Owners of medium-sized gardens want the lawn kept short without mowing it themselves. They need a battery-powered robotic lawn mower that works alone inside a buried boundary wire, returns to its dock to charge, and leaves the clippings on the lawn. It lives outdoors through the season, in rain, sun, wet grass and soil. Children, pets and bare feet may come near it. The owner carries it by hand, sets the cutting height and replaces worn cutting parts.

It must use the existing dock. The dock's two sprung contacts sit 80 mm above the ground and 204 mm apart, and each presses on the nose along a line 34° outward of straight ahead. It supplies 29.4 V at up to 2.3 A.

| Need | Target or limit |
|---|---|
| Yearly volume | 8,000 |
| Lawn area | 1,200 m² |
| Cutting width | 250 mm |
| Cutting height, set by the owner | at least 30 to 50 mm |
| Running time per charge | 2.5 h |
| Mean electrical draw while mowing | 52 W |
| Slope | 45% |
| Length, width, height | at most 600, 460, 280 mm |
| Mass with batteries | at most 12.5 kg |
| Protection against water and objects | IP44 |
| Blade standstill after stop or lifting | within 2 s |
| Pull on the carrying grip | 220 N |
| Push on the emergency stop | 150 N |
| Push against an obstacle at the nose | 80 N |
| Safety standard | IEC 60335-2-107 |

## Design

**What the lawn and the slope ask for**

I take a mass of 11 kg, or 108 N. A 45% slope is 24.2°. With a rolling drag on grass of 0.12, the climb takes 108 × (0.41 + 0.12 × 0.91) = 56 N.

Area sets the speed. At 28 m/min and 250 mm of cut, the mower sweeps 420 m² an hour, or about 1,050 m² in the 2.5 h asked of a charge. Two such runs sweep the lawn 1.75 times, which leaves room for the overlap of a random path.

Energy follows from the draw: 52 W for 2.5 h is 130 Wh. The dock's 29.4 V is seven lithium cells at 4.2 V. Two packs of seven cells at 2.5 Ah would give 2 × 25.9 × 2.5 = 129.5 Wh, a hair too little and with nothing in reserve for ageing cells. Cells of 3 Ah have the same size and give 2 × 25.9 × 3 = 155.4 Wh, so the packs have those. Charging takes a fifth longer.

**Three wheels, with the weight kept forward**

Four wheels would need suspension to keep both driven wheels loaded on rough ground. Three always stand. Two 224 mm driven wheels sit behind at a track of 350 mm and steer by their speed difference. One 68 mm caster sits under the nose.

The blade's centre lies 115 mm ahead of the axle and 189 mm behind the caster's swivel. The caster sweeps a radius of about 56 mm, so 189 − 125 − 56 leaves about 8 mm to the blade. The blade ends 83 mm inside the mower's widest points.

The packs could go behind the axle or ahead of the blade. With them ahead, I estimate 30% of the weight on the caster, which puts the centre of mass about 85 mm ahead of the axle. At 45% the nose then lifts only if that centre is higher than 85 / 0.45 = 189 mm, and the motors and packs all lie lower. Moving 0.9 kg of packs back by 260 mm would shift the centre by 21 mm and cut that height to 142 mm. They go ahead.

**Driving the wheels**

Each wheel needs 56 × 0.112 / 2 = 3.1 N·m. A direct hub motor would have to hold that torque on every slope. A 42 mm brushless motor behind a 150:1 planetary gear gives 4.5 N·m rated at 40 rpm, and 9 N·m at peak.

Two gearmotors fit back to back across the body with 44 mm between their tails. Each flange screws to the side wall with four screws on a 58 mm circle. At 9 N·m that is 9 / (4 × 0.029) = 78 N a screw. A folded steel bracket steadies both tails.

On level ground the wheel load is about 38 N, and it acts 29.5 mm outside the ball bearing. With the needle bearing 9 mm further in, the ball bearing carries 38 × 38.5 / 9 = 163 N, which is small for a 15 × 32 × 9 bearing.

An aluminium hub takes the shaft's 12 mm hexagon. It drives a moulded drum, and ten pegs on the drum drive a rubber tread with 20 lugs.

**A blade that moves with its motor**

One rigid four-armed star, 2 mm thick in hardened stainless steel, turns at 3,600 rpm. With four edges, each one advances about 2 mm into the grass. The motor gives 0.28 N·m, or 106 W.

To change the height I can slide the hub along a fixed shaft or slide the whole motor. The lower bearing now sits 42.5 mm above the blade's underside. A fixed motor with 35 mm of adjustment would stretch that to 77.5 mm, so the motor moves.

Its die-cast housing, 70 mm across, slides from 25 to 60 mm of cut in a guide of the tub. A slit collar and one M5 screw clamp it, a fin stops it turning, and an O-ring seals it. The motor lies on the housing's finned floor, in the blade's draught.

**Sensing a bump and a lift through a closed box**

Switches behind a moving bumper would need openings or sealed leads. Instead the whole hood floats on two rubber mounts and two rubber straps. A bump takes its magnets further from Hall sensors inside the sealed box. After about 2.5 mm, two pegs meet rubber rings on the tub.

When the nose is lifted, the caster's stem drops 6 mm and takes its magnet away from another sensor. An electrode under the carrying grip detects a hand.

The caster's one-sided arm is 4 mm steel. On level ground it carries about 32 N at 35 mm from the wheel's middle. At its weakest section, beside the axle hole, that gives 1,130 / 36 = 31 MPa.

The stop button travels 4 mm and opens a break contact after 2 mm, so a broken lead also stops the mower.

**Materials and tools for 8,000 a year**

This volume carries moulds for the shells. The hood, panels and bumper are ASA, which stands sunlight. Tub, foot guard and wheels are glass-filled polypropylene. The inner cover, handle, scrapers and collar are glass-filled polyamide, for stiffness. Moulding asks for draft, even walls and cored bosses.

Flat metal parts are blanked. Hub and shaft parts are turned. The motor housing is cast, and its sliding surface is turned afterwards.

Motors, packs, bearings, seals, connectors, coils and the stop switch are bought.

**Cables that let things move**

The main board lies above the gearmotors, close to its thickest leads. The blade motor's cable has slack for the 35 mm stroke. Charge, rain and stop leads share one hood cable with an M12 plug, looped so that the hood can be raised before it is unplugged.

**Assembly and service**

The tub takes the caster bearings, coils, bracket and gearmotors, then the cutting unit, caster, packs and boards. The inner cover closes over a foam gasket with twelve screws. Handle, foot guard, hood, wheels and blade follow outside the sealed box.

The owner can change the blade with four screws and a wheel with one. Reaching the packs means taking off the hood and the cover.

**Check against the brief**

- Volume: the processes suit 8,000 a year. Not costed.
- Area: met on swept area, 2,100 m² in two runs of 2.5 h. Even coverage is to be tested.
- Cutting width: met, 250 mm. Cutting height: met, 25 to 60 mm.
- Running time: met on paper, at 155.4 Wh / 52 W = 3.0 h when new. It stays above 2.5 h until the cells have lost 16% of their capacity. The draw of 52 W is to be tested.
- Slope: wheel torque is met straight up an even 45% slope, at 3.1 of 4.5 N·m. Grip on wet grass is to be tested. It is missed at the sharp foot of a bank: the foot guard hangs 44 mm above the ground and 158 mm behind the axle, so it grounds above about 30%. A higher or shorter guard would let feet nearer the blade, so I leave it there. The buyer has to say whether the mower must climb 45% from a sharp foot, or whether owners can round such a foot off. The model below has no remedy for it, and it can't be released until the buyer has answered.
- Size: met, 542 × 416 × 252 mm. Mass: met, 11 kg.
- IP44, the 2 s blade stop and the safety standard: to be tested.
- Grip, 220 N: to be tested. The handle's 3 mm back plate, between the legs and the screws, is the place to watch.
- Stop, 150 N: the landing ring sees 150 / 192 = 0.8 MPa. The panel and hood under it are to be tested.
- Nose push, 80 N: to be tested on the rubber mounts and pegs.
- Dock: met, with plates 80 mm above the ground, 204 mm apart and turned 34°.

One more weak spot remains. The blade has no slip clutch, so a hard strike goes straight into its key and shaft. Before release, the torque of a blade stopped dead has to be worked out for the key, both keyways and the 12 mm shaft end. If they can't bear it, the hub must get a slip clutch.

design.py (build123d, millimetres) builds the pieces and their assembly, and ends with product, the parts list, where each made piece names the folder of its shop programs. Its other words: bodies: what moves as one, the first standing still; joins: how the copies of a body hold; joints: a tree, each at 0 in the pose drawn; stops: copies that meet at the end of a range; couples: gears, screws, belts and cables; followers: pushed along until they touch; rolls: how it runs on the floor; springs: their two ends; cables: drawn only; order: each copy with the way it comes from, and how far; show: about six seconds of the product at work; along: threaded on before the wire is fixed; yearly: how many are made in a year; spec: the ratings, loads, sizes and flows of such a product; drives: what moves each axis; unit: two parts of one bought reducer or screw. Part 1 of 3:

FILE: design.py
"""Robotic lawn mower for 1,200 m2: two driven wheels, one caster, a 250 mm star blade.

The origin is on the floor under the middle of the axle; +x is the mower's left, -y is forward.
"""
import math
from functools import cache
from itertools import accumulate

from build123d import *


SIDES = (1, -1)
UP, DOWN, AFT, FORE = (0, 0, 1), (0, 0, -1), (0, 1, 0), (0, -1, 0)
UPRIGHT = (Align.CENTER, Align.CENTER, Align.MIN)
WALL = 3
DRAFT = 1
AXLE_Z = 112

# ---- Hood
# The crown, nose to tail: y and z on the centre line, and how far the skin falls back and down at CROWN_SPAN
CROWN = [(-370, 60, 38, 0), (-366.5, 100, 38, 0), (-362, 128, 38, -2), (-356, 148, 34, -8), (-347, 162, 27, -11), (-328, 175, 16, -13), (-295, 187.5, 5, -11),
         (-240, 206, 0, -8), (-189, 219.5, 0, -7), (-122, 232, 0, -5), (-52, 239.5, 0, -4), (0, 241, 0, -3), (28, 238.5, 0, -3), (55, 229.5, -1, -2), (81, 213, -1, -1),
         (99.5, 192, -1, 0), (111, 168, 0, 0), (116.5, 146, 0, 0), (118.5, 120, 0, 0), (120.5, 60, 0, 0)]
CROWN_SPAN = 150
# The flank, tail to nose: crease, foot of the cheek, edge of the shoulder, foot of the side wall, and the cheek's bulge
FLANK = [((141, 135, 238), (149, 135, 108), (160, 135, 106), (163, 135), 0),
         ((139.5, 50, 238), (150, 50, 145), (175, 50, 143), (179, 50), 0),
         ((135, -52, 236.5), (154, -50, 165), (189, -50, 164), (195, -50), 0.5),
         ((126.5, -122, 228.5), (155, -120, 165), (188.5, -120, 163.5), (195, -120), 1),
         ((117.5, -189, 215), (148.5, -185, 160.5), (180, -185, 159.5), (188, -180), 1.5),
         ((110, -237, 203), (138, -238, 155), (161, -238, 154), (176, -225), 2),
         ((102, -281, 188), (125, -279, 149.5), (142, -279, 148.5), (163, -255), 2.5),
         ((95.5, -310, 176), (117.5, -301, 145), (128, -300, 144), (152, -277), 2.5),
         ((90.5, -337, 158), (113.5, -318, 136), (120.5, -315, 135), (143, -292), 2),
         ((88, -349, 127), (113, -330, 117), (118.5, -326.5, 116), (137, -302), 1.5),
         ((85.5, -355, 88), (113, -339, 80), (118, -335.5, 78), (133, -309), 1.5)]
FLANK_FOOT = 60
CREASE_STEP = (3.2, 4.5)  # out and down
SHOULDER_R = 3
SCOOP = dict(rows=(2, 3, 4, 5, 6), top=0.16, bottom=0.82, depth=2.6, round_arch=136)
# The wheel arch, tail to front, at its root and at its rim; the last point is the toe of the triangular foot
ARCH_X = (132, 204)
ARCH = [((118.5, 100), (120, 100)), ((116, 146), (117, 146)), ((103, 181), (102.5, 178)), ((75, 213), (73, 210)), ((31, 233.5), (30.5, 230)), ((-15, 236), (-14, 233)),
        ((-63, 220.5), (-61, 217.5)), ((-98, 190), (-95, 188.5)), ((-120.5, 147), (-117, 146)), ((-126, 115), (-122, 114)), ((-129, 88), (-124.5, 88)), ((-166, 30), (-160, 30))]
ARCH_FACE = (202, 1.3)  # x of the side at the foot, and its lean
ARCH_GAP = 6  # between the arch's lip and the tread's lugs
FOOT_Z, FOOT_HEEL, FOOT_NECK = 35, -95, 88
FOOT_FACET = (0.8, 4)  # the foot's face stands so proud, and so far behind its front edge
WHEEL_WALL = ((203, -120.5), (160, -123.5), (188, -121.5))  # braces the foot: its outer end, its inner end at the top and at the bottom
FOOT_LIP = [(200, 35), (208, 35), (208, 37), (204, 38), (200, 42)]
RIM_AT, RIM_SLOPE = (-124, 119.5), 5  # the hood's rim, on which the bumper lies
TAIL_Z = 124
TAIL_CUT = [(140, 124), (210, 153)]

LAMP_HOLE = (-295, 5)  # y, diameter
LID_WINDOW = (61, -4, 78)  # half width, front, rear
STRAP_X, STRAP_W, STRAP_Y = 90, 26, 114  # the rubber straps at the tail, and the face that they lie on
STRAP_Z, STRAP_SCREWS_Z, STRAP_T, STRAP_RIM = (104, 170), (126, 161), 4, 7
STRAP_PLATE = (19, 38, 1.5)
STRAP_BUSH = (4.3, 7, 3.5)  # the screws draw up on these, and squeeze the rubber by an eighth
MOUNT_AT, MOUNT_D, MOUNT_H = (132, -185), 15, 15  # rubber mounts under the cheeks
BUMP_STOP_AT, BUMP_PEG, BUMP_GROMMET = (147, -200), (10, 135), (15, 20, 25, 2)  # a peg of the hood floats in a rubber ring of the tub: its diameter and end; the ring's bore, hole, flange and lip
MAGNET_AT, MAGNET_Z, SENSOR_AHEAD = (57, -270), 158, 10  # a bump takes each magnet further from its sensor
CLIP_AT, CLIP_REACH, HARNESS_D = (-10, -243, 187), 9, 6  # the boss of the clip that holds the hood's cable
BUMPER_SCREWS = [(168, -152, 144), (150, -232, 137), (99, -317, 140)]  # x, y and the foot of the hood's boss

# ---- Screws in plastic: pilot hole, clearance hole and boss for 4.2 and for 2.9 mm
PILOT, CLEAR, BOSS = 3.3, 4.6, 9
SMALL_PILOT, SMALL_CLEAR, SMALL_BOSS = 2.3, 3.2, 6.4
SEAT_PLAY, CRUSH = 0.1, 0.1  # a moulded seat stands this far off its part, and its ribs this far into it

# ---- Top panel, keypad lid, stop button, rain sensor
PANEL_PLAN = [(44, -250), (57.5, -175), (66.5, -115), (72.5, -58), (75, -12), (76.5, 50), (76.5, 110)]
FIELD_PLAN = [(26, -168), (35, -110), (41, -58), (44, -12), (45.5, 45), (45, 93)]
PANEL_H, PANEL_BEVEL, PANEL_WALL, PANEL_R = 6.5, 4, 2.5, 13
FIELD_DEPTH, FIELD_R = 2.3, 6
PANEL_SCREWS = [(26, -215, 209), (48, -24, 232)]  # x, y and the foot of the panel's boss
SEAM_AT, SEAM_LEAN, SEAM_GAP = (-11.5, 244), 17, 0.9
LID_TAB = (16, 104, 121, 176.5)  # half width, root, tip, underside
LID_RECESS = (25, 99.5, 104.5, 0.7)  # above the tab: half width, front, rear, depth
HINGE_AT, HINGE_X, HOOK_T, HINGE_PIN, LID_OPEN = (-30, 238.3), 57, 6, (5.4, 7), 101
HOOK_R, HOOK_HEEL = (21, 29.2), 6
HINGE_PAD, PAD_SQUEEZE = (6, 2), 0.5  # a rubber pad drags on each pin, and holds the lid open
CATCH_AT, CATCH_GAP, CATCH_MAGNET = (68, 38, 233.8), 0.6, (8, 3)  # two pairs of magnets keep the lid shut
BUTTON_Y, BUTTON_D, BUTTON_TOP, BUTTON_H, BUTTON_TRAVEL = -65, 48, 252, 7.5, 4
BUTTON_CAP, BUTTON_STEM, BUTTON_WELL = (3.5, 2), (10, 218), 234.5  # the cap's thickness in the middle and at the rim, the stem's diameter and end, the spring's seat
BUTTON_GUIDE, BUTTON_PLAY, STEM_DRAFT = 24.5, 0.15, 0.55  # the guide's length, its play a side, and the taper that it shares with the stem
SWITCH = dict(y=BUTTON_Y - 14, z=236.5, case=(13.3, 5.3, 7.3), plunger=(2.4, 3.7), stroke=3.5, pitch=5)  # its contact opens after 1 mm, and the button meets its collar before the stroke ends
STOP_PLUG = (9, 4, 9)  # on the switch's pins
BUTTON_SPRING = dict(wire=1, outer=18, coils=3, free=26)
RAIN_AT, RAIN_SIZE, RAIN_PINS = (-156.5, 231.5), (17, 11, 4), (7.5, 4.5)  # y and top; the insert; the pins' pitch
RAIN_PLUG = (11.5, 7.5, 8.5)  # on the pins' tails

# ---- Grille
GRILLE_FRONT = [(67, 85), (63.5, 125), (59, 160)]
GRILLE_H, GRILLE_BEVEL, GRILLE_FRAME, GRILLE_R, GRILLE_SUNK, GRILLE_HOLLOW = 5.2, 3, 9, 16, 2.1, 1.1
GRILLE_RIBS, GRILLE_PITCH, GRILLE_RIB_W, GRILLE_FOOT = 11, 9.4, 3, 99.2
GRILLE_SCREW = (4 * GRILLE_PITCH, -357.5, 114)  # x, the seat inside the hood, z

# ---- Bumper
BUMPER_PLAN = [(0, -380), (40, -378), (72, -371.5), (101, -356.5), (127, -330), (154, -286), (177, -233), (190.5, -175), (195.5, -122), (196.5, -100)]  # at z = BUMPER_AT
BUMPER_AT, BUMPER_LEAN, BUMPER_LEDGE, BUMPER_END = 97, 3, 19, -125.5
BUMPER_EDGE = ((-385, 63), (-120, 57))  # its lower edge, seen from the side
BUMPER_BEAD = (2.2, 5, -256)  # how proud, how high, where it ends
POD = dict(ends=((67, -375), (129, -331)), proud=4, bead=0.8)
TEETH, TEETH_Y, TOOTH_W, TOOTH_LONG = 9, (-169, -279), 8.5, 23
COMB_WALL = -160  # behind the comb, the bumper's wall runs down to the foot
TOOTH_RIB = (2.2, 10)  # behind each tooth: thickness, and depth from the face
VENT = dict(front=-231, rear=-128, depth=3.6, height=24, louvres=8)
PLATE = dict(at=(101.8, -364.4, 80), turn=34, proud=0.5, chord=57, height=16, radius=100, corner=2.5, t=0.8, bend=1, tab=(6.3, 15))  # the tabs take 6.3 x 0.8 push-on lugs
PLATE_LAND = 5  # flat between the curve and each tab
LEAD_EYE = (54, -349)  # each charge lead snaps into a keyhole of the ledge

# ---- Tub and inner cover
TUB_PLAN = [(118, 90), (118, -150), (98, -280), (55, -328)]
TUB_R, TUB_WALL, TUB_DRAFT, TUB_TOP, TUB_LIP = 15, 3.8, 1.5, 143, (5, 3)
FLOOR_Z, AXLE_FLOOR_Z, FLOOR_STEP = 104, 82, (-42, -26)
WELL = dict(half=93, front=18, rear=85, z=47)  # the low part of the tail, which shields the blade and carries the foot guard
COVER_SCREWS = [(35, 98), (126, 62), (126, -56), (126, -136), (113, -236), (30, -336)]
GASKET_T, GASKET_SQUEEZED = 3, 2
COVER_Z = TUB_TOP + GASKET_SQUEEZED
COVER_WALL, COVER_LOW, COVER_TOP = 3.6, 154, 205
DOME = dict(half=108, front=-178, rear=82, lean=16)
HOOD_SOCKET, SOCKET_HOLE = (-90, -200), 16.2  # for an M12 panel socket with an M16 thread
PLUG_ARM = (27.5, 29)  # the hood's angled plug: from the socket's flange to its bend, and on to its cable
GRIP_GROMMET, CHARGE_LEAD, GRIP_LEAD = (103, 72), 2.2, 1.4
POST_AT, POST_D, POST_Z, COIL = (72, -262), 34, 62, (14, 32)
FLANGE_X, MOTOR_D, MOTOR_PCD, FLANGE_D = 133, 42, 58, 68  # each gearmotor's flange lies on four bosses, and its gasket on the collar between them
MOTOR_GASKET, MOTOR_GASKET_SQUEEZED = (43, 49, 2), 1.6
SEAT_X = FLANGE_X - MOTOR_GASKET_SQUEEZED
BRACKET = dict(x=26, wide=47, foot=36, t=1.5, bend=1.5, hole=37.6, screws=[(12, 0), (-12, 0)])  # carries the tails of both gearmotors
PACK = dict(x=39, y=-210, long=70, cell=18.4)  # ahead of the blade, the packs keep the nose down on a slope of 45%
PAD = (36, 50, 12)
BOARD_T = 1.6
MAIN_BOARD = dict(size=(170, 112), at=(0, -1, 139), holes=[(78, -49), (78, 49)])
SENSOR_BOARD = dict(size=(124, 56), at=(0, -283, 140), holes=[(45, 0)])
KEY_BOARD = dict(size=(90, 100), at=(0, 9, 193.5), holes=[(38, -30), (38, 26)])
KEYS = [(x, y) for y in (22, 46) for x in (-24, 0, 24)]
LAMPS = [(x, 6) for x in (-24, -8, 8, 24)]
KEYPAD, KEY_HOLE = (84, 62, 28, 0.175), 16  # the film over the keys: width, length, y, thickness; its keys are not embossed
# Connectors: ways, width, depth and height with the plug in; then each one's place on its board, and its turn from a latch or mouth toward +y
CONNECTORS = {"Motor connector": (10, 19, 9, 17), "Power connector": (3, 12, 9, 16), "Signal connector": (10, 22, 5, 8), "Hood connector": (4, 10, 5, 8), "Grip connector": (2, 6, 5, 8),
              "Sensor connector": (10, 22, 10, 5), "Coil connector": (2, 6, 10, 5)}
SIDE_ENTRY = ("Sensor connector", "Coil connector")
MAIN_SOCKETS = {"J1": ("Power connector", 13, 46, 0), "J2": ("Power connector", -13, 46, 0), "J3": ("Power connector", -56, -48, 0), "J4": ("Motor connector", 54, 46, 180), "J5": ("Motor connector", -54, 46, 180),
                "J6": ("Motor connector", 54, -46, 0), "J7": ("Signal connector", 14, -49, 0), "J8": ("Signal connector", -14, -49, 0), "J9": ("Hood connector", -36, -49, 0), "J10": ("Grip connector", 79, 8, 90)}
SENSOR_SOCKETS = {"J1": ("Sensor connector", 0, 20, 0), "J2": ("Coil connector", 54, 21, -90), "J3": ("Coil connector", -54, 21, 90)}
KEY_SOCKET = ("Signal connector", 0, -38, 0)  # under its board

# ---- Handle, foot guard, scrapers
HANDLE_PLAN = [(110, 100), (89, 137), (64, 151)]
HANDLE_HOLE = [(90, 102.4), (75, 127), (52, 135)]
HANDLE_R = (40, 26)  # outside and inside
ELECTRODE = dict(size=(100, 7, 1), y=143, z=77.5, screw=40)  # in the grip, it senses a hand
TERMINAL = dict(t=0.75, axis=2.2, long=15)  # the lead's ring terminal
GRIP_HOLE = (100, 77, 3)  # its lead's way through the back plate: x, z, diameter
HANDLE_Z, BACK_Y, BACK_TOP = (72, 89), 99, (104, 119)
HANDLE_SCREWS = [(90, 96), (54, 112)]  # x, z
VENT_PLUG_AT = (-69, 104, 115)  # the hood's tail floats above and behind it
GUARD_T, GUARD_ARC, GUARD_RIM = 3, ((104, 126), 158), 3
GUARD_SCREWS = [(82, 34), (82, 68)]
GUARD_RIB = (3, 22)  # thickness and height of the ribs that carry the scrapers
SCRAPER_Z, SCRAPER_H = 61, 22
SCRAPER_PLAN = [(106, 104), (140, 104), (152, 110), (168, 110), (168, 131), (124, 131), (109, 121)]
SCRAPER_FINS = (181, 189, 4)  # tip of the outer fins, tip of the middle one, thickness
SCRAPER_SCREWS = [(121, 115), (143, 120)]

# ---- Wheels: sizes along the axis count outward from the drum's face
WHEEL_R, TREAD_R, LUGS, LUG_W = 112, 106.5, 20, (8.5, 6)
WHEEL_X, WHEEL_Z = 182, (-27, 13)
WHEEL_TURN = {1: 124.5, -1: 127.5}
DRUM_R, DRUM_WALL = 100, 4
DISC_R, DISC_H, DISC_BOSS = 82, 6, (37, 10)
WINDOWS, WINDOW_AT, WINDOW_R, WINDOW_EDGE, WHEEL_SCREW_R = 5, 67.5, 29.5, 76.5, 71.5
WINDOW_STEP = (2, 2.5)  # the ledge round each window: width and height
TREAD_STRETCH = 0.005  # its bore is moulded this much smaller than the drum
TREAD_POCKETS = (30, 93.6, 8, 8)  # count, circle, diameter, depth
HUB = dict(af=24, bore=12, spigot=18, long=18)  # on the shaft's shoulder, it runs clear of the gearmotor's nose
WHEEL_WASHER, WASHER_SEAT = (8.4, 21, 4), 8  # DIN 7349, half sunk in the boss

# ---- Caster
CASTER_Y, CASTER_TRAIL, CASTER_TURN = -304, 21, 27
CASTER_R, CASTER_FACE_R, CASTER_W = 34, 30.5, 45
BEARING_6900 = (10, 22, 6)
CIRCLIP_GROOVE = (9.6, 1.1)
PIN = dict(flats=13, land=(12.6, 1.5), neck=16, span=34, end=3.5, thread=6, tapped=10, drilled=13)  # for stem and axle
CASTER_DROP, STEM_PLAY, STEM_MAGNET = 6, 0.03, (6, 3)  # lifted, the stem drops through its bearings, and the field at its sensor falls from 25 to 5 mT
ARM_T, ARM_W, ARM_TOP, ARM_BEND, ARM_HOLE = 4, 20, 76, 5, 6.4
ARM_KNEE = ARM_TOP - ARM_T - ARM_BEND - 6
STEM_Z, STEM_END = ARM_TOP + PIN["neck"], PIN["span"] + CASTER_DROP + PIN["end"]

# ---- Cutting unit; its heights count up from the blade's underside
BLADE_Y, CUT_HEIGHT, CUT_RANGE = -115, 45, (25, 60)
BLADE_D, BLADE_T, BLADE_TIP, BLADE_ROOT, BLADE_BEVEL, BLADE_PILOT = 250, 2, 20, 42, 25, 20
BLADE_HOLES = [(17, 45), (19, 125)]  # radius and angle of two pairs, which don't meet the hub's if the blade is upside down
BLADE_HUB = dict(d=48, flange=9, boss=24, high=20, bore=12)
HUB_PILOT = BLADE_PILOT - 0.12
KEY = dict(w=4, long=16, z=11.5, shaft=2.5, hub=1.8, slot=4.05)  # DIN 6885, the depths of its keyways, and the width of the hub's (D10)
END_WASHER = (5.3, 15, 2)  # DIN 7349
HOUSING_D, HOUSING_Z, HOUSING_FLANGE, FLANGE_T, HOUSING_FLOOR, HOUSING_FINS = 70, (24, 118), 84, 5, 4, 8
GATE_FLAT = HOUSING_FLANGE / 2 - 1  # the casting's gate is trimmed off here
BLADE_MOTOR = dict(d=57, long=66, z=36, pcd=45, pilot=(26, 5), bearing=(15, 32, 9))
SHAFT_TIP, END_THREAD = 1 - BLADE_MOTOR["z"], 16  # from the motor's face; the depth of its M5 thread
RING_D, RING_T, RING_SCREW_R, RING_SCREWS = 88, 1.5, 52, (90, 210, 330)
COLLAR_H, COLLAR_WALL, COLLAR_SLIT, COLLAR_EAR, COLLAR_SCREW_Z, COLLAR_LAND = 18, 4, 3, (45, 6), -11.5, 10
COLLAR_GUSSET = dict(top=-5, tip=(9, 51), foot=(27, 27), root=2.5)  # one above and one below the clamp screw tie each ear to the ring
GUSSET_GAPS = {1: 8.8, -1: 8.1}  # between them: room for the M5 screw's head, and a seat that holds the nut by its flats
KEY_FIN = (38, 47, 182)  # the fin that keeps the housing from turning: from and to which radius, top


# ---------------------------------------------------------------- shapes that several pieces use

def polar(r, angle):
    return r * math.cos(math.radians(angle)), r * math.sin(math.radians(angle))


def tan(angle):
    return math.tan(math.radians(angle))


def both(shape):
    """A shape on the left, and its mirror image on the right."""
    return [shape, shape.mirror(Plane.YZ)]


def prism(plane, points, start, end):
    """The polygon on that plane, from start to end along its normal."""
    return Solid.extrude(Face(Wire.make_polygon([plane.from_local_coords((u, v, start)) for u, v in points])), plane.z_dir * (end - start))


def block(x0, x1, y0, y1, z0, z1):
    return Solid.make_box(x1 - x0, y1 - y0, z1 - z0, Plane((x0, y0, z0)))


def peg(at, way, d, length, draft=0):
    """A round boss or core pin, d across where it starts; it narrows by its draft, or widens if that is negative."""
    plane = Plane(origin=at, z_dir=way)
    return Solid.make_cone(d / 2, d / 2 - length * tan(draft), length, plane) if draft else Solid.make_cylinder(d / 2, length, plane)


def lathe(points):
    """The (radius, z) polygon, turned about z."""
    return Solid.revolve(Face(Wire.make_polygon([(r, 0, z) for r, z in points])), 360, Axis.Z)


def rounded(points, radius, by=0):
    """The polygon with round corners, set in by so much."""
    wire = Wire.make_polygon([(x, y, 0) for x, y in points])
    if Face(wire).normal_at().Z < 0:
        wire = Wire.make_polygon([(x, y, 0) for x, y in points[::-1]])
    face = Face(wire.offset_2d(-by, kind=Kind.INTERSECTION) if by else wire)
    return face.fillet_2d(max(radius - by, 0.6), face.vertices())


def rounded_box(x0, x1, y0, y1, radius, by=0):
    return rounded([(x0, y0), (x1, y0), (x1, y1), (x0, y1)], radius, by)


def tapered(face, z0, z1, draft=DRAFT):
    """The plan at the height z0, drawn up or down to z1 as it narrows by its draft."""
    way = Vector(0, 0, z1 - z0)
    face = face.moved(Pos(0, 0, z0))
    return Solid.extrude_taper(face if face.normal_at().dot(way) > 0 else -face, way, draft)


def mirrored(half):
    """The points of the left half, then those of the right."""
    return [*half, *((-p[0], *p[1:]) for p in half[::-1])]


def fin(a, b, z0, z1, t, top=None):
    """A rib from a to b in plan, t thick at z0 and thinner by its draft at z1; top is where b then lies."""
    across = Vector(b[1] - a[1], a[0] - b[0]).normalized()
    sections = []
    for z, end, thick, back in ((z0, b, t, 0), (z1, top or b, t - abs(z1 - z0) * 2 * tan(0.55), abs(z1 - z0) * tan(0.55))):
        along = (Vector(*end) - Vector(*a)).normalized() * back
        p, q = Vector(*a, z) + along, Vector(*end, z) - along
        sections.append(Wire.make_polygon([p - across * (thick / 2), q - across * (thick / 2), q + across * (thick / 2), p + across * (thick / 2)]))
    return Solid.make_loft(sections, ruled=True)


def tower(x, y, z0, z1):
    """A tall boss for a board's screw, and the hollow that cores it from below."""
    neck, lean = z1 - 10, 0.7
    outside = lathe([(0, z0), (6 + (neck - z0) * tan(lean), z0), (6, neck), (SMALL_BOSS / 2 + 0.1, neck), (SMALL_BOSS / 2, z1), (SMALL_PILOT / 2, z1), (SMALL_PILOT / 2 - 0.08, neck + 1), (0, neck + 1)])
    return outside.moved(Pos(x, y)), peg((x, y, neck - 2.6), DOWN, 7.2, neck - z0 + 6.4, -lean)


def crush_ribs(d, floor, mouth):
    """Six ribs along z in the seat of a part d across, which flattens them as it comes in from the mouth."""
    r, nose = 0.9, mouth + math.copysign(1.2, floor - mouth)
    rib = lathe([(0, floor), (r, floor), (r, nose), (0.3, mouth), (0, mouth)])
    return [rib.moved(Pos(*polar(d / 2 - CRUSH + r, 30 + 60 * k))) for k in range(6)]


def closed(curve, *corners):
    """The curve, closed by straight lines through the corners."""
    path = [curve @ 1, *corners, curve @ 0]
    return Wire([curve, *(Edge.make_line(a, b) for a, b in zip(path, path[1:]))])


def steps(points):
    return [0, *accumulate(math.dist(a, b) for a, b in zip(points, points[1:]))]


def inset(points, by, parameters=None):
    """The points of a plane curve, moved to its left."""
    parameters = parameters or steps(points)
    curve = Edge.make_spline([Vector(*p) for p in points], parameters=parameters).geom_adaptor()
    ways = [Vector(curve.DN(t, 1)).normalized() for t in parameters]
    return [(u - by * way.Y, v + by * way.X) for (u, v), way in zip(points, ways)]


def rim_z(y):
    return RIM_AT[1] + (y - RIM_AT[0]) * tan(RIM_SLOPE)


@cache
def crown(w):
    """All that lies w or more under the hood's top skin."""
    parameters, sections = steps([row[:2] for row in CROWN]), []
    for x in (-205, 0, 205):
        k = (x / CROWN_SPAN) ** 2
        points = inset([(y + k * dy, z + k * dz) for y, z, dy, dz in CROWN], -w, parameters)
        line = Edge.make_spline([Vector(x, y, z) for y, z in points], parameters=parameters)
        sections.append(closed(line, Vector(x, points[-1][0], 20 + w), Vector(x, points[0][0], 20 + w)))
    return Solid.make_loft(sections)


def on_crown(point, way, w=0):
    """Where a line through the point meets the skin that lies w under the hood's top; way points outward."""
    skin = max(crown(w).faces(), key=lambda face: face.center().Z)
    return max((hit for hit, _ in skin.find_intersection_points(Axis(point, way))), key=lambda hit: hit.dot(Vector(way)))


def top_z(x, y, w=0):
    return on_crown((x, y, 0), (0, 0, 1), w).Z


@cache
def flank_rows(w):
    """The corners of the flank's sections, w under the skin: above the crease, under it, mid cheek, cheek's foot, shoulder, foot."""
    rows = []
    for k, (crease, cheek, shoulder, foot, bulge) in enumerate(FLANK):
        along = Vector(FLANK[min(k + 1, len(FLANK) - 1)][0]) - Vector(FLANK[max(k - 1, 0)][0])
        step = Vector(CREASE_STEP[0], 0, 0) - Vector(0, along.Z, -along.Y).normalized() * CREASE_STEP[1]
        under, cheek = Vector(crease) + step, Vector(cheek)
        rows.append([Vector(crease) - step * 1.5, under, (under + cheek) / 2 + along.cross(cheek - under).normalized() * bulge, cheek, Vector(shoulder), Vector(*foot, FLANK_FOOT)])
    moved = []
    for k, row in enumerate(rows):
        moved.append([])
        for j, corner in enumerate(row):
            along = rows[min(k + 1, len(rows) - 1)][j] - rows[max(k - 1, 0)][j]
            outward = [along.cross(b - a).normalized() for a, b in zip(row[max(j - 1, 0):j + 1], row[max(j, 1):j + 2])]
            moved[-1].append(corner - (outward[0] + outward[-1]) * (w / (1 + outward[0].dot(outward[-1]))))
    _, y, z = FLANK[-1][0]
    moved[0] = [Vector(p.X, FLANK[0][0][1], p.Z) for p in moved[0]]
    moved[-1] = [Vector(p.X, p.Y, z - (p.Y - y) / 2) for p in moved[-1]]
    return moved


def flank(w):
    """All that lies between the two flanks, w under their skin."""
    rows = []
    for above, under, middle, cheek, shoulder, foot in flank_rows(w):
        inward, down = (cheek - shoulder).normalized(), (foot - shoulder).normalized()
        r = min(SHOULDER_R, (cheek - shoulder).length / 2)
        ridge = above * 3 - under * 2
        rows.append([Vector(0, ridge.Y, ridge.Z), above, under, middle, cheek, shoulder + inward * r, shoulder + (inward + down) * (r / 4), shoulder + down * r, foot])
    parameters = steps([row[0] for row in FLANK])
    parameters = [(a + b) / 2 for a, b in zip(parameters, steps([row[2] for row in FLANK]))]
    rails = [Edge.make_spline(list(points), parameters=parameters) for points in zip(*rows)]
    faces = [face for a, b in ((0, 1), (1, 2), (2, 4), (4, 5), (5, 7), (7, 8)) for face in both(Shell.make_loft([Wire([rail]) for rail in rails[a:b + 1]]).face())]
    faces.append(Face.make_surface_from_curves(*both(rails[-1])))
    for end in (rows[0], rows[-1]):
        faces.append(Face(Wire([edge for face in faces[:13] for edge in face.edges() if all(min((Vector(abs(p.X), p.Y, p.Z) - q).length for q in end) < 0.01 for p in (edge @ 0, edge @ 1))])))
    return Solid(Shell(faces))


def scoop(w):
    """The shallow scoop in the left cheek: it fades out upward and ends round the arch."""
    sections, rows = [], flank_rows(0)
    for k in SCOOP["rows"]:
        under, cheek = rows[k][1], rows[k][3]
        out = (rows[k + 1][2] - rows[k - 1][2]).cross(cheek - under).normalized()
        down = (cheek - under).normalized()
        top, bottom = (under + (cheek - under) * f + out * (4 * f * (1 - f) * FLANK[k][4]) for f in (SCOOP["top"], SCOOP["bottom"]))
        depth = SCOOP["depth"] + w
        corners = [top + out * (1 - w), bottom - out * depth + down * (w / 2), bottom + out * 3 + down * (4 + 1.5 * w), top + out * 6]
        ahead = out.cross(down) * (w if k == SCOOP["rows"][-1] else 0)
        sections.append(Wire.make_polygon([p - ahead for p in corners]))
    return Solid.make_loft(sections).cut(peg((90, 0, AXLE_Z), (1, 0, 0), 2 * (SCOOP["round_arch"] - w), 100, -3))


def arch_side(w):
    """All that lies outside the arch's side wall, w under its skin."""
    x, lean = ARCH_FACE
    return prism(Plane.XZ, [(x - w + 35 * tan(lean), 0), (260, 0), (260, 285), (x - w - 250 * tan(lean), 285)], -200, 200)


def arch(w, side=None):
    """The left wheel arch, w under its skin."""
    sections, parameters = [], steps([rim for _, rim in ARCH[:-1]])
    for x, points in zip(ARCH_X, zip(*ARCH)):
        line = inset(points[:-1], w, parameters)
        toe = Vector(x, points[-1][0] + 1.3 * w, points[-1][1] - w / 10)
        sections.append(closed(Edge.make_spline([Vector(x, y, z) for y, z in line], parameters=parameters), toe, Vector(x, line[0][0] + 2, toe.Z)))
    return Solid.make_loft(sections, ruled=True).cut(arch_side(w if side is None else side))


def under_rim(half_width, lift=0):
    """All that lies under the hood's rim."""
    return prism(Plane.YZ, [(-450, rim_z(-450) + lift), (RIM_AT[0], RIM_AT[1] + lift), (100, TAIL_Z + lift), (200, TAIL_Z + lift), (200, -20), (-450, -20)], -half_width, half_width)


def tail_cut(lift=0):
    """What is cut away under the left arch's tail."""
    (x0, z0), (x1, z1) = TAIL_CUT
    return prism(Plane.XZ, [(x0, 0), (x0, z0 + lift), (x1, z1 + lift), (x1, 0)], -200, -60)


def hood_form(w, side=None):
    """The hood as a solid, w under its skin."""
    middle = (crown(w) & flank(w)).cut(*both(scoop(w)))
    seat = tapered(rounded_box(STRAP_X - STRAP_W / 2 + w - 2, STRAP_X + STRAP_W / 2 - w + 2, 80, STRAP_Y + 0.2 * (not w) - w, 4 - w), 150, STRAP_Z[1] + 2 - w, 0.5)
    return (middle if w else middle.cut(under_rim(250))).fuse(*both(arch(w, side)), *both(seat))


def shield(rows, by, radius):
    """An outline between (half width, v) rows and their mirror image, with round corners, set in by so much."""
    rows = [(u - by, v + by * ((k == 0) - (k == len(rows) - 1))) for k, (u, v) in enumerate(rows)]
    with BuildSketch() as outline:
        with BuildLine():
            for side in SIDES:
                Spline(*[(side * u, v) for u, v in rows])
            for u, v in (rows[0], rows[-1]):
                Line((u, v), (-u, v))
        make_face()
        fillet(outline.vertices(), max(radius - by, 1.5))
    return outline.face().outer_wire()


def draped(rows, radius, plane, levels, reach):
    """A plug along the plane's normal, whose side runs through the outline laid on the crown at each (inset, depth) level."""
    sections = []
    for by, w in ((levels[0][0] - 1, None), *levels, (levels[-1][0] + 1, None)):
        edges = []
        for edge in shield(rows, by, radius).order_edges():
            spots = [edge @ (k / 16) for k in range(17)] if edge.length > 30 else [edge @ (k / 4) for k in range(5)]
            points = [plane.from_local_coords((p.X, p.Y, reach[bool(sections)])) for p in spots]
            edges.append(Edge.make_spline(points if w is None else [on_crown(p, plane.z_dir, w) for p in points], parameters=list(range(len(points)))))
        sections.append(Wire(edges))
    return Solid.make_loft(sections, ruled=True)


def panel_form(w):
    """Top panel and lid as one solid, w under their skin."""
    body = draped(PANEL_PLAN, PANEL_R, Plane.XY, [(1.15 * w - 0.5, 1), (1.15 * w + PANEL_BEVEL + 0.5, -PANEL_H - 1)], (140, 270)) & crown(w - PANEL_H)
    rows = [(u + w, v + w * ((k == len(FIELD_PLAN) - 1) - (k == 0))) for k, (u, v) in enumerate(FIELD_PLAN)]
    field = Solid.make_loft([shield(rows, by, FIELD_R + w + 4).moved(Pos(0, 0, z)) for by, z in ((3, 170), (-1, 270))], ruled=True)
    return body.cut(field.cut(crown(w - PANEL_H + FIELD_DEPTH)))


def bumper_line(out, z=BUMPER_AT):
    """The bumper's face in plan, right end to left end, so far outside it at the height z."""
    half = BUMPER_PLAN
    points = [(-x, y) for x, y in half[:0:-1]] + half
    return inset(points, -(out + (BUMPER_AT - z) * tan(BUMPER_LEAN))), steps(points)


def edge_z(y):
    (y0, z0), (y1, z1) = BUMPER_EDGE
    return z0 + (z1 - z0) * (y - y0) / (y1 - y0)


def skirt(*levels):
    """A solid inside the bumper's face. Each level is (how far outside the face, rim_z or edge_z, how far above that)."""
    sections = []
    for out, line, above in levels:
        points, parameters = bumper_line(out, line(-300) + above)
        ends = [Vector(x, y, line(y) + above) for x, y in points]
        sections.append(closed(Edge.make_spline(ends, parameters=parameters)))
    return Solid.make_loft(sections, ruled=True)


def on_bumper(y, z, out=0):
    """A plane on the left flank of the bumper: its x runs aft, its y is up, its normal points outward."""
    points, parameters = bumper_line(out, z)
    line = Edge.make_spline([Vector(x, v, z) for x, v in points], parameters=parameters)
    low, high = 0.5, 1.0
    for _ in range(20):
        middle = (low + high) / 2
        low, high = (middle, high) if (line @ middle).Y < y else (low, middle)
    return Plane(origin=line @ low, x_dir=line % low, z_dir=(line % low).cross(Vector(0, 0, 1)))


def bumper_room(out):
    """All that lies inside the bumper's face, so far outside it."""
    return skirt((out, edge_z, -30), (out, rim_z, 10))


def pod_zone(by):
    """The corner of the bumper that the left charging pod takes."""
    (x0, y0), (x1, y1) = POD["ends"]
    return tapered(rounded([(x0 - 14, y0 - 22), (x1 + 22, y0 - 22), (x1 + 22, y1 - 2), (x1 - 13, y1 + 3), (x0 + 7, y0 + 16)], 1, by), 45, 115, 2.5)


def plate_plane(side=1):
    """The middle of a charging plate's face; the normal points outward, y is up."""
    x, y, z = PLATE["at"]
    c, s = polar(1, PLATE["turn"])
    return Plane(origin=(side * x, y, z), x_dir=(c, side * s, 0), z_dir=(side * s, -c, 0))


# ---------------------------------------------------------------- the hood and what it carries

def wheel_opening(wider=0, reach=30):
    x, r, heel = ARCH_FACE[0] - 16, WHEEL_R + ARCH_GAP + wider, FOOT_HEEL + 2 - wider
    tail, neck = (Vector(x, side * math.sqrt(r**2 - (AXLE_Z - z) ** 2), z) for side, z in ((1, ARCH[0][1][1]), (-1, FOOT_NECK)))
    edge = Edge.make_three_point_arc(tail, (x, 0, AXLE_Z + r), neck)
    return Solid.extrude(Face(closed(edge, Vector(x, heel, FOOT_Z - 5), Vector(x, heel, 0), Vector(x, tail.Y, 0))), (reach, 0, 0))


def foot_facet():
    """The raised triangle on the left foot."""
    (proud, back), (_, neck), (_, toe) = FOOT_FACET, *ARCH[-2:]
    outline = [(neck[0] + back, neck[1]), (FOOT_HEEL + 5, neck[1]), (FOOT_HEEL + 5, toe[1]), (toe[0] + back, toe[1])]
    return (prism(Plane.YZ, outline, 190, 215) & arch_side(1)).cut(arch_side(-proud))


def bump_peg():
    """The left peg, cored from below, with a cross of ribs that ends above the rubber ring."""
    (x, y), (d, end) = BUMP_STOP_AT, BUMP_PEG
    ribs = [fin((x - u, y - v), (x + u, y + v), 185, TUB_TOP + 6, 3) for u, v in ((11.5, 0), (0, 11.5))]
    return hanging(x, y, end, d).fuse(*ribs).cut(peg((x, y, end), UP, d / 2, 20, 0.5))


def hanging(x, y, z, d):
    """A boss that hangs from the hood's skin down to z."""
    return peg((x, y, z), UP, d, 90, -0.55)


def make_hood():
    hinge_y, hinge_z = HINGE_AT
    pin_d, pin_long = HINGE_PIN
    mount_z = TUB_TOP + MOUNT_H
    grille_x, grille_y, grille_z = GRILLE_SCREW
    (catch_x, catch_y, catch_z), (magnet_d, magnet_h) = CATCH_AT, CATCH_MAGNET
    outer, inner, bottom = WHEEL_WALL
    wheel_wall = fin(outer, inner, 168, FOOT_Z + 1, 3.5, bottom)
    bosses = [hanging(*at, BOSS).cut(peg(at, UP, PILOT, 40, 0.5)) for at in BUMPER_SCREWS] + [wheel_wall & flank(WALL / 2)]
    bosses += [hanging(*MOUNT_AT, mount_z, 10).cut(peg((*MOUNT_AT, mount_z), UP, 5, 10), peg((*MOUNT_AT, mount_z + 10), UP, 4.8, 60, 0.5))]
    bosses += [hanging(*MAGNET_AT, MAGNET_Z, 16).cut(peg((*MAGNET_AT, MAGNET_Z), UP, 12.1, 5), peg((*MAGNET_AT, MAGNET_Z + 5), UP, 11.4, 70, 0.5))]
    bosses += [hanging(x, y, z - 2.5, 12) for x, y, z in PANEL_SCREWS] + [bump_peg()]
    bosses += [tapered(rounded_box(HINGE_X + 1, HINGE_X + 13, hinge_y - 6, hinge_y + 6, 1), 245, hinge_z - 5.5)]
    bosses += [hanging(catch_x, catch_y, catch_z - magnet_h - 2, magnet_d + 4.4)]
    bosses += [prism(Plane.XZ, [(grille_x - 5.6, grille_z - 6), (grille_x + 5.6, grille_z - 6), (grille_x + 6.4, grille_z + 30), (grille_x - 6.4, grille_z + 30)], -grille_y, 375)]
    clip_boss = hanging(*CLIP_AT, SMALL_BOSS).cut(peg(CLIP_AT, UP, SMALL_PILOT, 14, 0.5))
    with BuildPart() as hood:
        add(hood_form(0))
        add(hood_form(WALL).cut(clip_boss, *(copy for boss in bosses for copy in both(boss))), mode=Mode.SUBTRACT)
        add(both(foot_facet()))
        add([under_rim(250).cut(*both(arch_side(WALL))), block(-250, 250, -200, 200, 0, FOOT_Z)], mode=Mode.SUBTRACT)
        add(both(tail_cut()) + both(wheel_opening()), mode=Mode.SUBTRACT)
        add(both(prism(Plane.XZ, FOOT_LIP, -FOOT_HEEL + 3, 152)))
        add(both((wheel_wall & under_rim(250, 1.5)).cut(arch_side(WALL - 1))))
        # the window over the keypad, slots for the lid's hooks, and the troughs that its pins lie in
        half, front, rear = LID_WINDOW
        cuts = [tapered(rounded_box(-half, half, front, rear, 4), 250, 200, 2)]
        left = [block(HINGE_X - HOOK_T / 2 - 0.3, HINGE_X + HOOK_T / 2 + 0.3, hinge_y - 7.5, front + 6, 225, 250),
                peg((HINGE_X, hinge_y, hinge_z), (1, 0, 0), pin_d + 0.4, pin_long + 2.6).fuse(
                    block(HINGE_X, HINGE_X + pin_long + 2.6, hinge_y - pin_d / 2 - 0.2, hinge_y + pin_d / 2 + 0.2, hinge_z, 250))]
        left += [peg(CATCH_AT, UP, magnet_d + 4, 4, -2).fuse(peg(CATCH_AT, DOWN, magnet_d + 0.1, magnet_h))]
        # the stop button's well, the rain sensor's plug and the lamp hole in the badge
        cuts += [peg((0, BUTTON_Y, 225), UP, BUTTON_D + 7, 25, -1), peg((0, RAIN_AT[0], 210), UP, 28, 25, -1), peg((0, LAMP_HOLE[0], 175), UP, LAMP_HOLE[1], 20, -1)]
        # the straps lie in notches of the tail
        left += [prism(Plane.XZ, [(STRAP_X - STRAP_W / 2 - 0.6, 100), (STRAP_X + STRAP_W / 2 + 0.6, 100), (STRAP_X + STRAP_W / 2 + 0.6, 180), (STRAP_X - STRAP_W / 2 - 0.6, 180)], -130, -STRAP_Y),
                 block(STRAP_X - STRAP_W / 2 - 0.6, STRAP_X + STRAP_W / 2 + 0.6, 100, 130, 100, 152), peg((STRAP_X, 105, STRAP_SCREWS_Z[1]), AFT, CLEAR, 15)]
        add(cuts + [copy for cut in left for copy in both(cut)], mode=Mode.SUBTRACT)
        holes = [peg((x, y, z), UP, SMALL_BOSS + 0.6, 20, -1).fuse(peg((x, y, z), DOWN, SMALL_CLEAR, 5)) for x, y, z in PANEL_SCREWS]
        holes += [peg((grille_x, grille_y + 1, grille_z), FORE, SMALL_BOSS + 0.3, 12, -1)]
        add([copy for hole in holes for copy in both(hole)], mode=Mode.SUBTRACT)
    return hood.part


def seam(gap):
    """The plane of the seam between panel and lid, moved aft by so much. Its normal points aft."""
    return Plane(origin=(0, *SEAM_AT), x_dir=(1, 0, 0), z_dir=(0, *polar(1, SEAM_LEAN))).offset(gap)


@cache
def panel_shell():
    return panel_form(0).cut(panel_form(PANEL_WALL)).cut(crown(-0.1))


def stem_r(z):
    """The radius of the button's stem at that height, while the button is up."""
    return BUTTON_STEM[0] / 2 - (BUTTON_TOP - BUTTON_CAP[0] - z) * tan(STEM_DRAFT)


def pad_at():
    """The middle of the left hinge pad's upper face."""
    return HINGE_X + HOOK_T / 2 + 0.8 + HINGE_PAD[0] / 2, HINGE_AT[0], HINGE_AT[1] + HINGE_PIN[0] / 2 + HINGE_PAD[1] - PAD_SQUEEZE


def make_top_panel():
    rain_y, rain_z = RAIN_AT
    wide, long, thick = RAIN_SIZE
    r, stop, floor = BUTTON_D / 2, BUTTON_TOP - BUTTON_CAP[1] - BUTTON_TRAVEL, BUTTON_TOP - BUTTON_H - BUTTON_TRAVEL - 0.6
    guide_end, guide_top = BUTTON_STEM[1], BUTTON_STEM[1] + BUTTON_GUIDE
    narrow, mouth = (stem_r(z) + BUTTON_PLAY for z in (guide_end, guide_top))
    switch_y, switch_z, (switch_w, switch_t, _) = SWITCH["y"], SWITCH["z"], SWITCH["case"]
    under = [copy for x, y, z in PANEL_SCREWS for copy in both(hanging(x, y, z, SMALL_BOSS))]
    under += both(hanging(*pad_at(), HINGE_PAD[0] + 0.4))  # keepers over the lid's pins
    under += [peg((0, BUTTON_Y, floor - 2.2), UP, BUTTON_D + 5.4, 12, -1), tapered(rounded_box(-wide / 2 - 2.5, wide / 2 + 2.5, rain_y - long / 2 - 2.5, rain_y + long / 2 + 2.5, 3), 240, rain_z - thick - 2)]
    with BuildPart() as panel:
        add(panel_shell())
        split(bisect_by=seam(-SEAM_GAP / 2), keep=Keep.BOTTOM)
        add([feature & crown(FIELD_DEPTH + 1 - PANEL_H) for feature in under[-2:]])
        add([feature & crown(1.2 - PANEL_H) for feature in under[:-2]])
        with Locations((0, BUTTON_Y)):
            add(lathe([(0, 230), (r - 4, 230), (r - 4, floor), (r + 0.6, floor), (r + 0.8, 255), (0, 255)]), mode=Mode.SUBTRACT)
            # the button's well: a collar that runs inside its skirt and stops it, the spring's seat and the stem's guide
            add(lathe([(narrow, guide_end), (narrow + 2.2, guide_end), (mouth + 2.3, BUTTON_WELL - 2.4), (r - 2.5, BUTTON_WELL - 2.4), (r - 2.3, floor - 1), (r - 2.5, stop - 0.4), (r - 2.9, stop), (r - 4.4, stop),
                       (r - 4.7, BUTTON_WELL), (mouth + 2.3, BUTTON_WELL), (mouth + 2.1, guide_top), (mouth, guide_top)]))
        # the switch stands in a pocket, and its plug comes up through the floor
        add(tapered(rounded_box(-switch_w / 2 - 1.6, switch_w / 2 + 1.6, switch_y - switch_t / 2 - 1.6, switch_y + switch_t / 2 + 1.6, 1), BUTTON_WELL - 1, switch_z + 3))
        with Locations((0, switch_y, switch_z)):
            Box(switch_w + 0.2, switch_t + 0.2, 4, align=UPRIGHT, mode=Mode.SUBTRACT)
        add(tapered(rounded_box(-STOP_PLUG[0] / 2 - 0.4, STOP_PLUG[0] / 2 + 0.4, switch_y - STOP_PLUG[1] / 2 - 0.4, switch_y + STOP_PLUG[1] / 2 + 0.4, 0.6), switch_z, BUTTON_WELL - 3), mode=Mode.SUBTRACT)
        with BuildSketch(Plane.XY.offset(rain_z - thick)):
            with Locations((0, rain_y)):
                RectangleRounded(wide, long, 1.5)
        extrude(amount=10, mode=Mode.SUBTRACT)
        with Locations((0, rain_y, rain_z - thick)):
            Box(wide - 4, long - 2.4, 6, mode=Mode.SUBTRACT)
        add([copy for x, y, z in PANEL_SCREWS for copy in both(peg((x, y, z), UP, SMALL_PILOT, top_z(x, y, PANEL_WALL - PANEL_H) - z, 0.5))], mode=Mode.SUBTRACT)
    return panel.part


def hook_outline():
    """The lid's hook, from the hinge's axis: a spoke down, then round under the seam and up into the lid."""
    (inner, outer), eye = HOOK_R, HINGE_PIN[0] / 2
    top, low = ((seam(SEAM_GAP / 2).origin + Vector(0, *polar(reach, 90 + SEAM_LEAN)) - Vector(0, *HINGE_AT)) for reach in (1.4, -8.2))
    with BuildSketch() as hook:
        with BuildLine():
            heel = (-HOOK_HEEL, -math.sqrt(outer**2 - HOOK_HEEL**2))
            Polyline((-eye, 0), (0.3 - HOOK_HEEL, -HOOK_HEEL), heel)
            RadiusArc(heel, (outer, -0.5), -outer)
            Polyline((outer, -0.5), (outer + 0.2, top.Z), (top.Y + 0.03, top.Z), (low.Y + 0.03, low.Z))
            RadiusArc((low.Y + 0.03, low.Z), (2.8, -inner + 0.2), inner)
            Line((2.8, -inner + 0.2), (eye, 0))
            RadiusArc((eye, 0), (-eye, 0), -eye)
        make_face()
    return hook.face()


def hook_sides(inward=0, outward=0):
    """The room between the left hook's drafted sides."""
    low, high = HOOK_T / 2 - 0.28, HOOK_T / 2 + 0.1
    return prism(Plane.XZ, [(HINGE_X - high - inward, 248), (HINGE_X + high + outward, 248), (HINGE_X + low + outward, 208), (HINGE_X - low - inward, 208)], -10, 50)


def make_keypad_lid():
    half, root, tip, tab_z = LID_TAB
    hinge = Plane(origin=(HINGE_X, *HINGE_AT), x_dir=AFT, z_dir=(1, 0, 0))
    hook = (Solid.extrude(hinge.offset(-HOOK_T) * hook_outline(), (2 * HOOK_T, 0, 0)) & hook_sides()).fuse(peg(hinge.offset(1).origin, (1, 0, 0), HINGE_PIN[0] - 0.1, HINGE_PIN[1] + 1))
    (x, y, z), (magnet_d, magnet_h) = CATCH_AT, CATCH_MAGNET
    side, front, rear, deep = LID_RECESS
    with BuildPart() as lid:
        add(panel_shell())
        split(bisect_by=seam(SEAM_GAP / 2), keep=Keep.TOP)
        add(tapered(rounded_box(-side, side, front, rear, 1.5), 215, 185).cut(crown(deep - PANEL_H)), mode=Mode.SUBTRACT)
        add(both(hook))
        add(both(hanging(x, y, z + CATCH_GAP, magnet_d + 2.8) & panel_form(1.4)))
        add(both(peg((x, y, z), UP, magnet_d + 0.1, CATCH_GAP + magnet_h)), mode=Mode.SUBTRACT)
        add(tapered(rounded_box(-half, half, root - 10, tip, 3), tab_z, tab_z + 3.5, 5).cut(crown(-0.2)))  # finger tab
        split(bisect_by=Plane.XY.offset(tab_z))
    return lid.part


def make_stop_button():
    r, stem, (under, rim) = BUTTON_D / 2, BUTTON_STEM[0] / 2, (-t for t in BUTTON_CAP)
    end = BUTTON_STEM[1] - BUTTON_TOP
    with BuildPart() as button:
        with BuildSketch(Plane.XZ) as half:
            Polygon((0, 0), (r - 0.15, 0), (r, -BUTTON_H), (r - 1.9, -BUTTON_H), (r - 2, rim), (r - 5.2, rim), (r - 8, under), (stem, under), (stem_r(BUTTON_STEM[1]), end),
                    (PILOT / 2, end), (PILOT / 2 - 0.27, under), (0, under), align=None)
            fillet(half.vertices().group_by(Axis.Y)[-1].sort_by(Axis.X)[-1], 2.6)
            fillet([corner for corner in half.vertices() if math.dist((corner.X, corner.Y), (stem, under)) < 0.01], 1.8)
        revolve(axis=Axis.Z)
    return button.part


def make_button_spring():
    with BuildPart() as spring:
        with BuildSketch():
            Circle(BUTTON_SPRING["outer"] / 2)
            Circle(BUTTON_SPRING["outer"] / 2 - BUTTON_SPRING["wire"], mode=Mode.SUBTRACT)
        extrude(amount=BUTTON_TOP - BUTTON_CAP[0] - BUTTON_WELL)
    return spring.part


def make_rain_insert():
    wide, long, thick = RAIN_SIZE
    with BuildPart() as insert:
        with BuildSketch():
            RectangleRounded(wide - 0.2, long - 0.2, 1.5)
            with GridLocations(*RAIN_PINS, 2, 2):
                Circle(1.05, mode=Mode.SUBTRACT)
        extrude(amount=thick)
        chamfer([edge for face in insert.faces().filter_by(Axis.Z) for edge in face.outer_wire().edges()], 0.6)
    return insert.part


def make_grille():
    x, seat, z = GRILLE_SCREW
    reach = (320, 390)
    field = [(u - GRILLE_FRAME, v - GRILLE_FRAME * (k == 2)) for k, (u, v) in enumerate(GRILLE_FRONT)]
    ribs = [block(k * GRILLE_PITCH - GRILLE_RIB_W / 2, k * GRILLE_PITCH + GRILLE_RIB_W / 2, -400, -300, 70, 170) for k in range(-(GRILLE_RIBS // 2), GRILLE_RIBS // 2 + 1)]
    sunk = draped(field, GRILLE_R - GRILLE_FRAME + 2, Plane.XZ, [(1, -1), (-0.6, -GRILLE_H - 1)], reach).cut(crown(GRILLE_SUNK - GRILLE_H))
    hollow = draped(GRILLE_FRONT, GRILLE_R, Plane.XZ, [(2.4, 1), (4, -GRILLE_H)], reach) & crown(-GRILLE_HOLLOW)
    with BuildPart() as grille:
        add(draped(GRILLE_FRONT, GRILLE_R, Plane.XZ, [(-0.5, 1), (GRILLE_BEVEL, -GRILLE_H - 1)], reach) & crown(-GRILLE_H))
        add(sunk.cut(*(crown(0.4 - GRILLE_H) & Compound(ribs)).solids()), mode=Mode.SUBTRACT)
        add(hollow, mode=Mode.SUBTRACT)
        add([crown(-0.1), block(-100, 100, -400, -300, 0, GRILLE_FOOT)], mode=Mode.SUBTRACT)
        add(both(peg((x, seat - 0.05, z), FORE, SMALL_BOSS - 0.3, 12, -1) & crown(-2)))
        add(both(peg((x, seat, z), FORE, SMALL_PILOT, 6.2, 0.5)), mode=Mode.SUBTRACT)
    return grille.part

def plate_shell(r_out, r_in, border, draft=0):
    """A piece of the shell round the left plate's curve, a border larger than the plate."""
    # its sides run forward, the way that the mould's slide leaves
    at, r, half_w, half_h = plate_plane(), PLATE["radius"], PLATE["chord"] / 2, PLATE["height"] / 2
    inner, outer = (at.from_local_coords((u, 0, -half_w**2 / (2 * r))) for u in (-half_w, half_w))
    plan = rounded_box(inner.X - border - 0.4, outer.X + 0.6 * border + 0.8, inner.Z - half_h - border, inner.Z + half_h + border, PLATE["corner"] + border)
    plug = Plane.XZ.location * tapered(plan, -outer.Y - 10, 395, draft)
    centre = at.from_local_coords((0, -30, -r))
    return (plug & peg(centre, UP, 2 * (r + r_out), 60)).cut(peg(centre, UP, 2 * (r + r_in), 60))


def bumper_form(w):
    """The bumper as a solid, w under its skin."""
    below = -5 * bool(w)
    band = skirt((-w, edge_z, below), (-w, rim_z, -3 - w * 0.6), (-4 - w * 0.5, rim_z, -w))
    pod = skirt((POD["proud"] - w, edge_z, below), (POD["proud"] - w, rim_z, -4 - w * 0.6), (-2 - w * 0.5, rim_z, -w)) & pod_zone(w)
    front, rear, deep = VENT["front"], VENT["rear"], VENT["height"]
    side = [(front - 4 - w, rim_z(front) + 5), (front + 2 - w * 0.8, rim_z(front) - deep - w), (rear + 30, rim_z(rear + 30) - deep - w), (rear + 30, rim_z(rear) + 9)]
    vent = Solid.extrude(Plane.YZ.offset(150) * rounded(side, 5 + w), (70, 0, 0)).cut(bumper_room(-VENT["depth"] - w * 0.8))
    return band.fuse(*both(pod)).cut(*both(vent))


def tooth_y(k):
    return TEETH_Y[0] + (TEETH_Y[1] - TEETH_Y[0]) * k / (TEETH - 1)


def comb_tooth(k):
    """A tooth of the left comb; it runs out up the wall. The foremost has a slanted nose."""
    y = tooth_y(k)
    low, nose, half = edge_z(y), 11 * (k == TEETH - 1), TOOTH_W / 2
    at = on_bumper(y, low)
    rows = [(-TOOTH_LONG, half - 1.6, 0, -1.4, -3.2), (2 - TOOTH_LONG, half - 0.6, 0.4 * bool(nose), -0.9, -3.45), (0, half, nose, -0.5, -3.7), (21, half + 0.3, nose, -2.2, -3.92)]
    return Solid.make_loft([Wire.make_polygon([at.from_local_coords(p) for p in ((-h - n, z, a), (h, z, a), (h, z, b), (-h - n, z, b))]) for z, h, n, a, b in rows], ruled=True)


def tooth_rib(k):
    """The rib behind a tooth of the left comb: its part under the bumper's edge, and the part that runs up the wall to the ledge."""
    (thick, deep), y = TOOTH_RIB, tooth_y(k)
    at, half, top = on_bumper(y, edge_z(y)), thick / 2, rim_z(y) - edge_z(y)
    return [Solid.make_loft([Wire.make_polygon([at.from_local_coords(p) for p in ((-h, z, -2), (h, z, -2), (h, z, -b), (-h, z, -b))]) for z, h, b in rows], ruled=True)
            for rows in (((3 - TOOTH_LONG, half - 0.3, 3.6), (0.5, half - 0.05, deep - 0.1)), ((-7, half - 0.07, deep - 0.07), (top, half + 0.5, deep + 0.6)))]


def comb_wall():
    """The wall behind each comb, as low as the teeth."""
    outer, inner = (skirt((low, edge_z, -TOOTH_LONG - more), (high, edge_z, 0), (top, edge_z, 4 + more)) for low, high, top, more in ((-2.1, -0.4, -1, 0), (-4, -2.95, -2.5, 1)))
    return outer.cut(inner) & prism(Plane.YZ, [(COMB_WALL - 0.4, 70), (COMB_WALL + 0.4, 25), (BUMPER_END + 0.4, 25), (BUMPER_END + 1.1, 70)], -250, 250)


def louvre(k):
    """A slat of the left vent: a wedge that rises toward the tail."""
    pitch = (VENT["rear"] - VENT["front"] - 8) / VENT["louvres"]
    y = VENT["front"] + 2 + pitch * (k + 0.5)
    sections = []
    for z, grow in ((rim_z(y) - VENT["height"] - 1.5, 0.3), (rim_z(y) - 4, 0)):
        at = on_bumper(y, z, -VENT["depth"])
        sections.append(Wire.make_polygon([at.from_local_coords(p) for p in ((-5, 0, -1), (5 + grow, 0, -1), (4.2 + grow, 0, 1.9), (3.2, 0, 1.9))]))
    return Solid.make_loft(sections, ruled=True)


def make_bumper():
    proud, high, end = BUMPER_BEAD
    bead = lambda out, proud: skirt((out + proud, edge_z, 0), (out + proud, edge_z, high - 2), (out - 0.5, edge_z, high + 1))
    ahead = prism(Plane.YZ, [(-420, 40), (end + 12, 40), (end - 6, 80), (-420, 80)], -220, 220)
    towers = [peg((x, y, rim_z(y) - 2), UP, 15, z - rim_z(y) + 2, 1.5) for x, y, z in BUMPER_SCREWS]
    lobes = [peg((x, y, 80), UP, 30, 50) for x, y, _ in BUMPER_SCREWS] + [peg((LEAD_EYE[0], LEAD_EYE[1] - 4, 80), UP, 16, 50)]
    low_ribs, high_ribs = ([copy for rib in ribs for copy in both(rib)] for ribs in zip(*map(tooth_rib, range(TEETH))))
    with BuildPart() as bumper:
        add(bumper_form(0))
        add([bead(0, proud) & ahead, *both(bead(POD["proud"], POD["bead"]) & pod_zone(-1))])
        add(both(plate_shell(-PLATE["proud"], -5.5, 4.8, 1)))
        add(bumper_form(WALL).cut(*high_ribs), mode=Mode.SUBTRACT)
        add(bumper_room(-BUMPER_LEDGE).cut(*(copy for lobe in lobes for copy in both(lobe))), mode=Mode.SUBTRACT)
        add([copy for k in range(TEETH) for copy in both(comb_tooth(k))])
        add(low_ribs)
        add(comb_wall())
        add([copy for k in range(VENT["louvres"]) for copy in both(louvre(k))])
        add([copy for post in towers for copy in both(post)])
        add(prism(Plane.YZ, [(BUMPER_END, 130), (BUMPER_END + 1.6, 52), (0, 52), (0, 130)], -250, 250), mode=Mode.SUBTRACT)
        holes = [peg((x, y, rim_z(y) - 5), UP, 10.4, z - rim_z(y) + 5 - WALL, 1).fuse(peg((x, y, z), DOWN, CLEAR, 5)) for x, y, z in BUMPER_SCREWS]
        x, y = LEAD_EYE
        holes += [peg((x, y, 90), UP, CHARGE_LEAD + 0.6, 20).fuse(block(x - 0.4 * CHARGE_LEAD, x + 0.4 * CHARGE_LEAD, y, y + 6, 90, 110))]
        # each plate stands proud of its frame, and its tabs pass through two slots
        holes += [plate_shell(3, -PLATE["t"] - 0.05, 0.5)]
        tabs = [plate_plane().from_local_coords((side * tab_x(), 0, -7.6)) for side in SIDES]
        holes += [Plane.XZ.location * tapered(rounded_box(x - 4.6, x + 2.9, z - 3.9, z + 3.9, 0.6), 10 - y, -y - 6.8) for x, y, z in tabs]
        for hole in holes:
            add(both(hole), mode=Mode.SUBTRACT)
    return bumper.part


def plate_line():
    """The charging plate's face in section, from its middle: end of the curve, start and end of the bend, tip of the tab; and the curve's half angle."""
    r, bend = PLATE["radius"], PLATE["bend"] + PLATE["t"]
    angle = math.degrees(math.asin((PLATE["chord"] / 2 - 4) / r))
    way = Vector(*polar(1, -angle))
    curve_end = Vector(*polar(r, 90 - angle)) - Vector(0, r)
    bend_start = curve_end + way * PLATE_LAND
    bend_end = bend_start + Vector(way.Y, -way.X) * bend + Vector(bend, 0)
    return curve_end, bend_start, bend_end, bend_end - Vector(0, PLATE["tab"][1]), angle


def tab_x():
    return plate_line()[2].X - PLATE["t"] / 2


def make_charging_plate():
    curve_end, bend_start, bend_end, tip, angle = plate_line()
    r, t, bend = PLATE["radius"], PLATE["t"], PLATE["bend"]
    inward, thick = Vector(*polar(t, -90 - angle)), Vector(t, 0)
    with BuildPart() as plate:
        with BuildSketch(Plane.XZ):
            with BuildLine():
                RadiusArc((0, 0), curve_end, r)
                Line(curve_end, bend_start)
                RadiusArc(bend_start, bend_end, bend + t)
                Polyline(bend_end, tip, tip - thick, bend_end - thick)
                RadiusArc(bend_end - thick, bend_start + inward, -bend)
                Line(bend_start + inward, curve_end + inward)
                RadiusArc(curve_end + inward, (0, -t), t - r)
                Line((0, -t), (0, 0))
            make_face()
        extrude(amount=PLATE["height"], both=True)
        mirror(about=Plane.YZ)
        with BuildSketch(Plane.XY.offset(1)):
            RectangleRounded(PLATE["chord"], PLATE["height"], PLATE["corner"])
            Rectangle(2 * PLATE["chord"], PLATE["tab"][0])
        extrude(amount=-30, mode=Mode.INTERSECT)
    return plate.part


def make_hood_strap():
    """Its z points aft, its y up."""
    low, high = STRAP_Z
    with BuildPart() as strap:
        add(tapered(rounded_box(-STRAP_W / 2, STRAP_W / 2, low, high, 7), 0, STRAP_RIM, 2))
        for z0, z1 in ((low + 2.5, 147), (150, high - 3)):
            add(tapered(rounded_box(-STRAP_W / 2 + 3, STRAP_W / 2 - 3, z0, z1, 3), STRAP_RIM + 0.1, STRAP_T, 3), mode=Mode.SUBTRACT)
        with Locations(*[(0, z) for z in STRAP_SCREWS_Z]):
            Cylinder(STRAP_BUSH[1] / 2 - 0.12, 2 * STRAP_RIM, mode=Mode.SUBTRACT)
    return strap.part


def make_strap_plate():
    wide, long, thick = STRAP_PLATE
    with BuildPart() as plate:
        with BuildSketch():
            RectangleRounded(wide, long, 3)
            Circle(CLEAR / 2, mode=Mode.SUBTRACT)
        extrude(amount=thick)
    return plate.part


# ---------------------------------------------------------------- the chassis

def tub_plan(by=0):
    return rounded(mirrored(TUB_PLAN), TUB_R, by)


def rim_plan(holes):
    """The rim of tub and inner cover, with an ear for each screw."""
    with BuildSketch() as rim:
        add(tub_plan(-TUB_LIP[0]))
        with Locations(*mirrored(COVER_SCREWS)):
            Circle(BOSS / 2 + 1)
            if holes:
                Circle(CLEAR / 2, mode=Mode.SUBTRACT)
    return rim.face()


def bottom_edges(solid, under):
    """The edges round a solid's floor."""
    floors = [face for face in solid.faces() if face.normal_at().Z < -0.2 and face.center().Z < under]
    edges = [edge for face in floors for edge in face.edges()]
    return [edge for edge in edges if sum(edge.is_same(other) for other in edges) == 1]
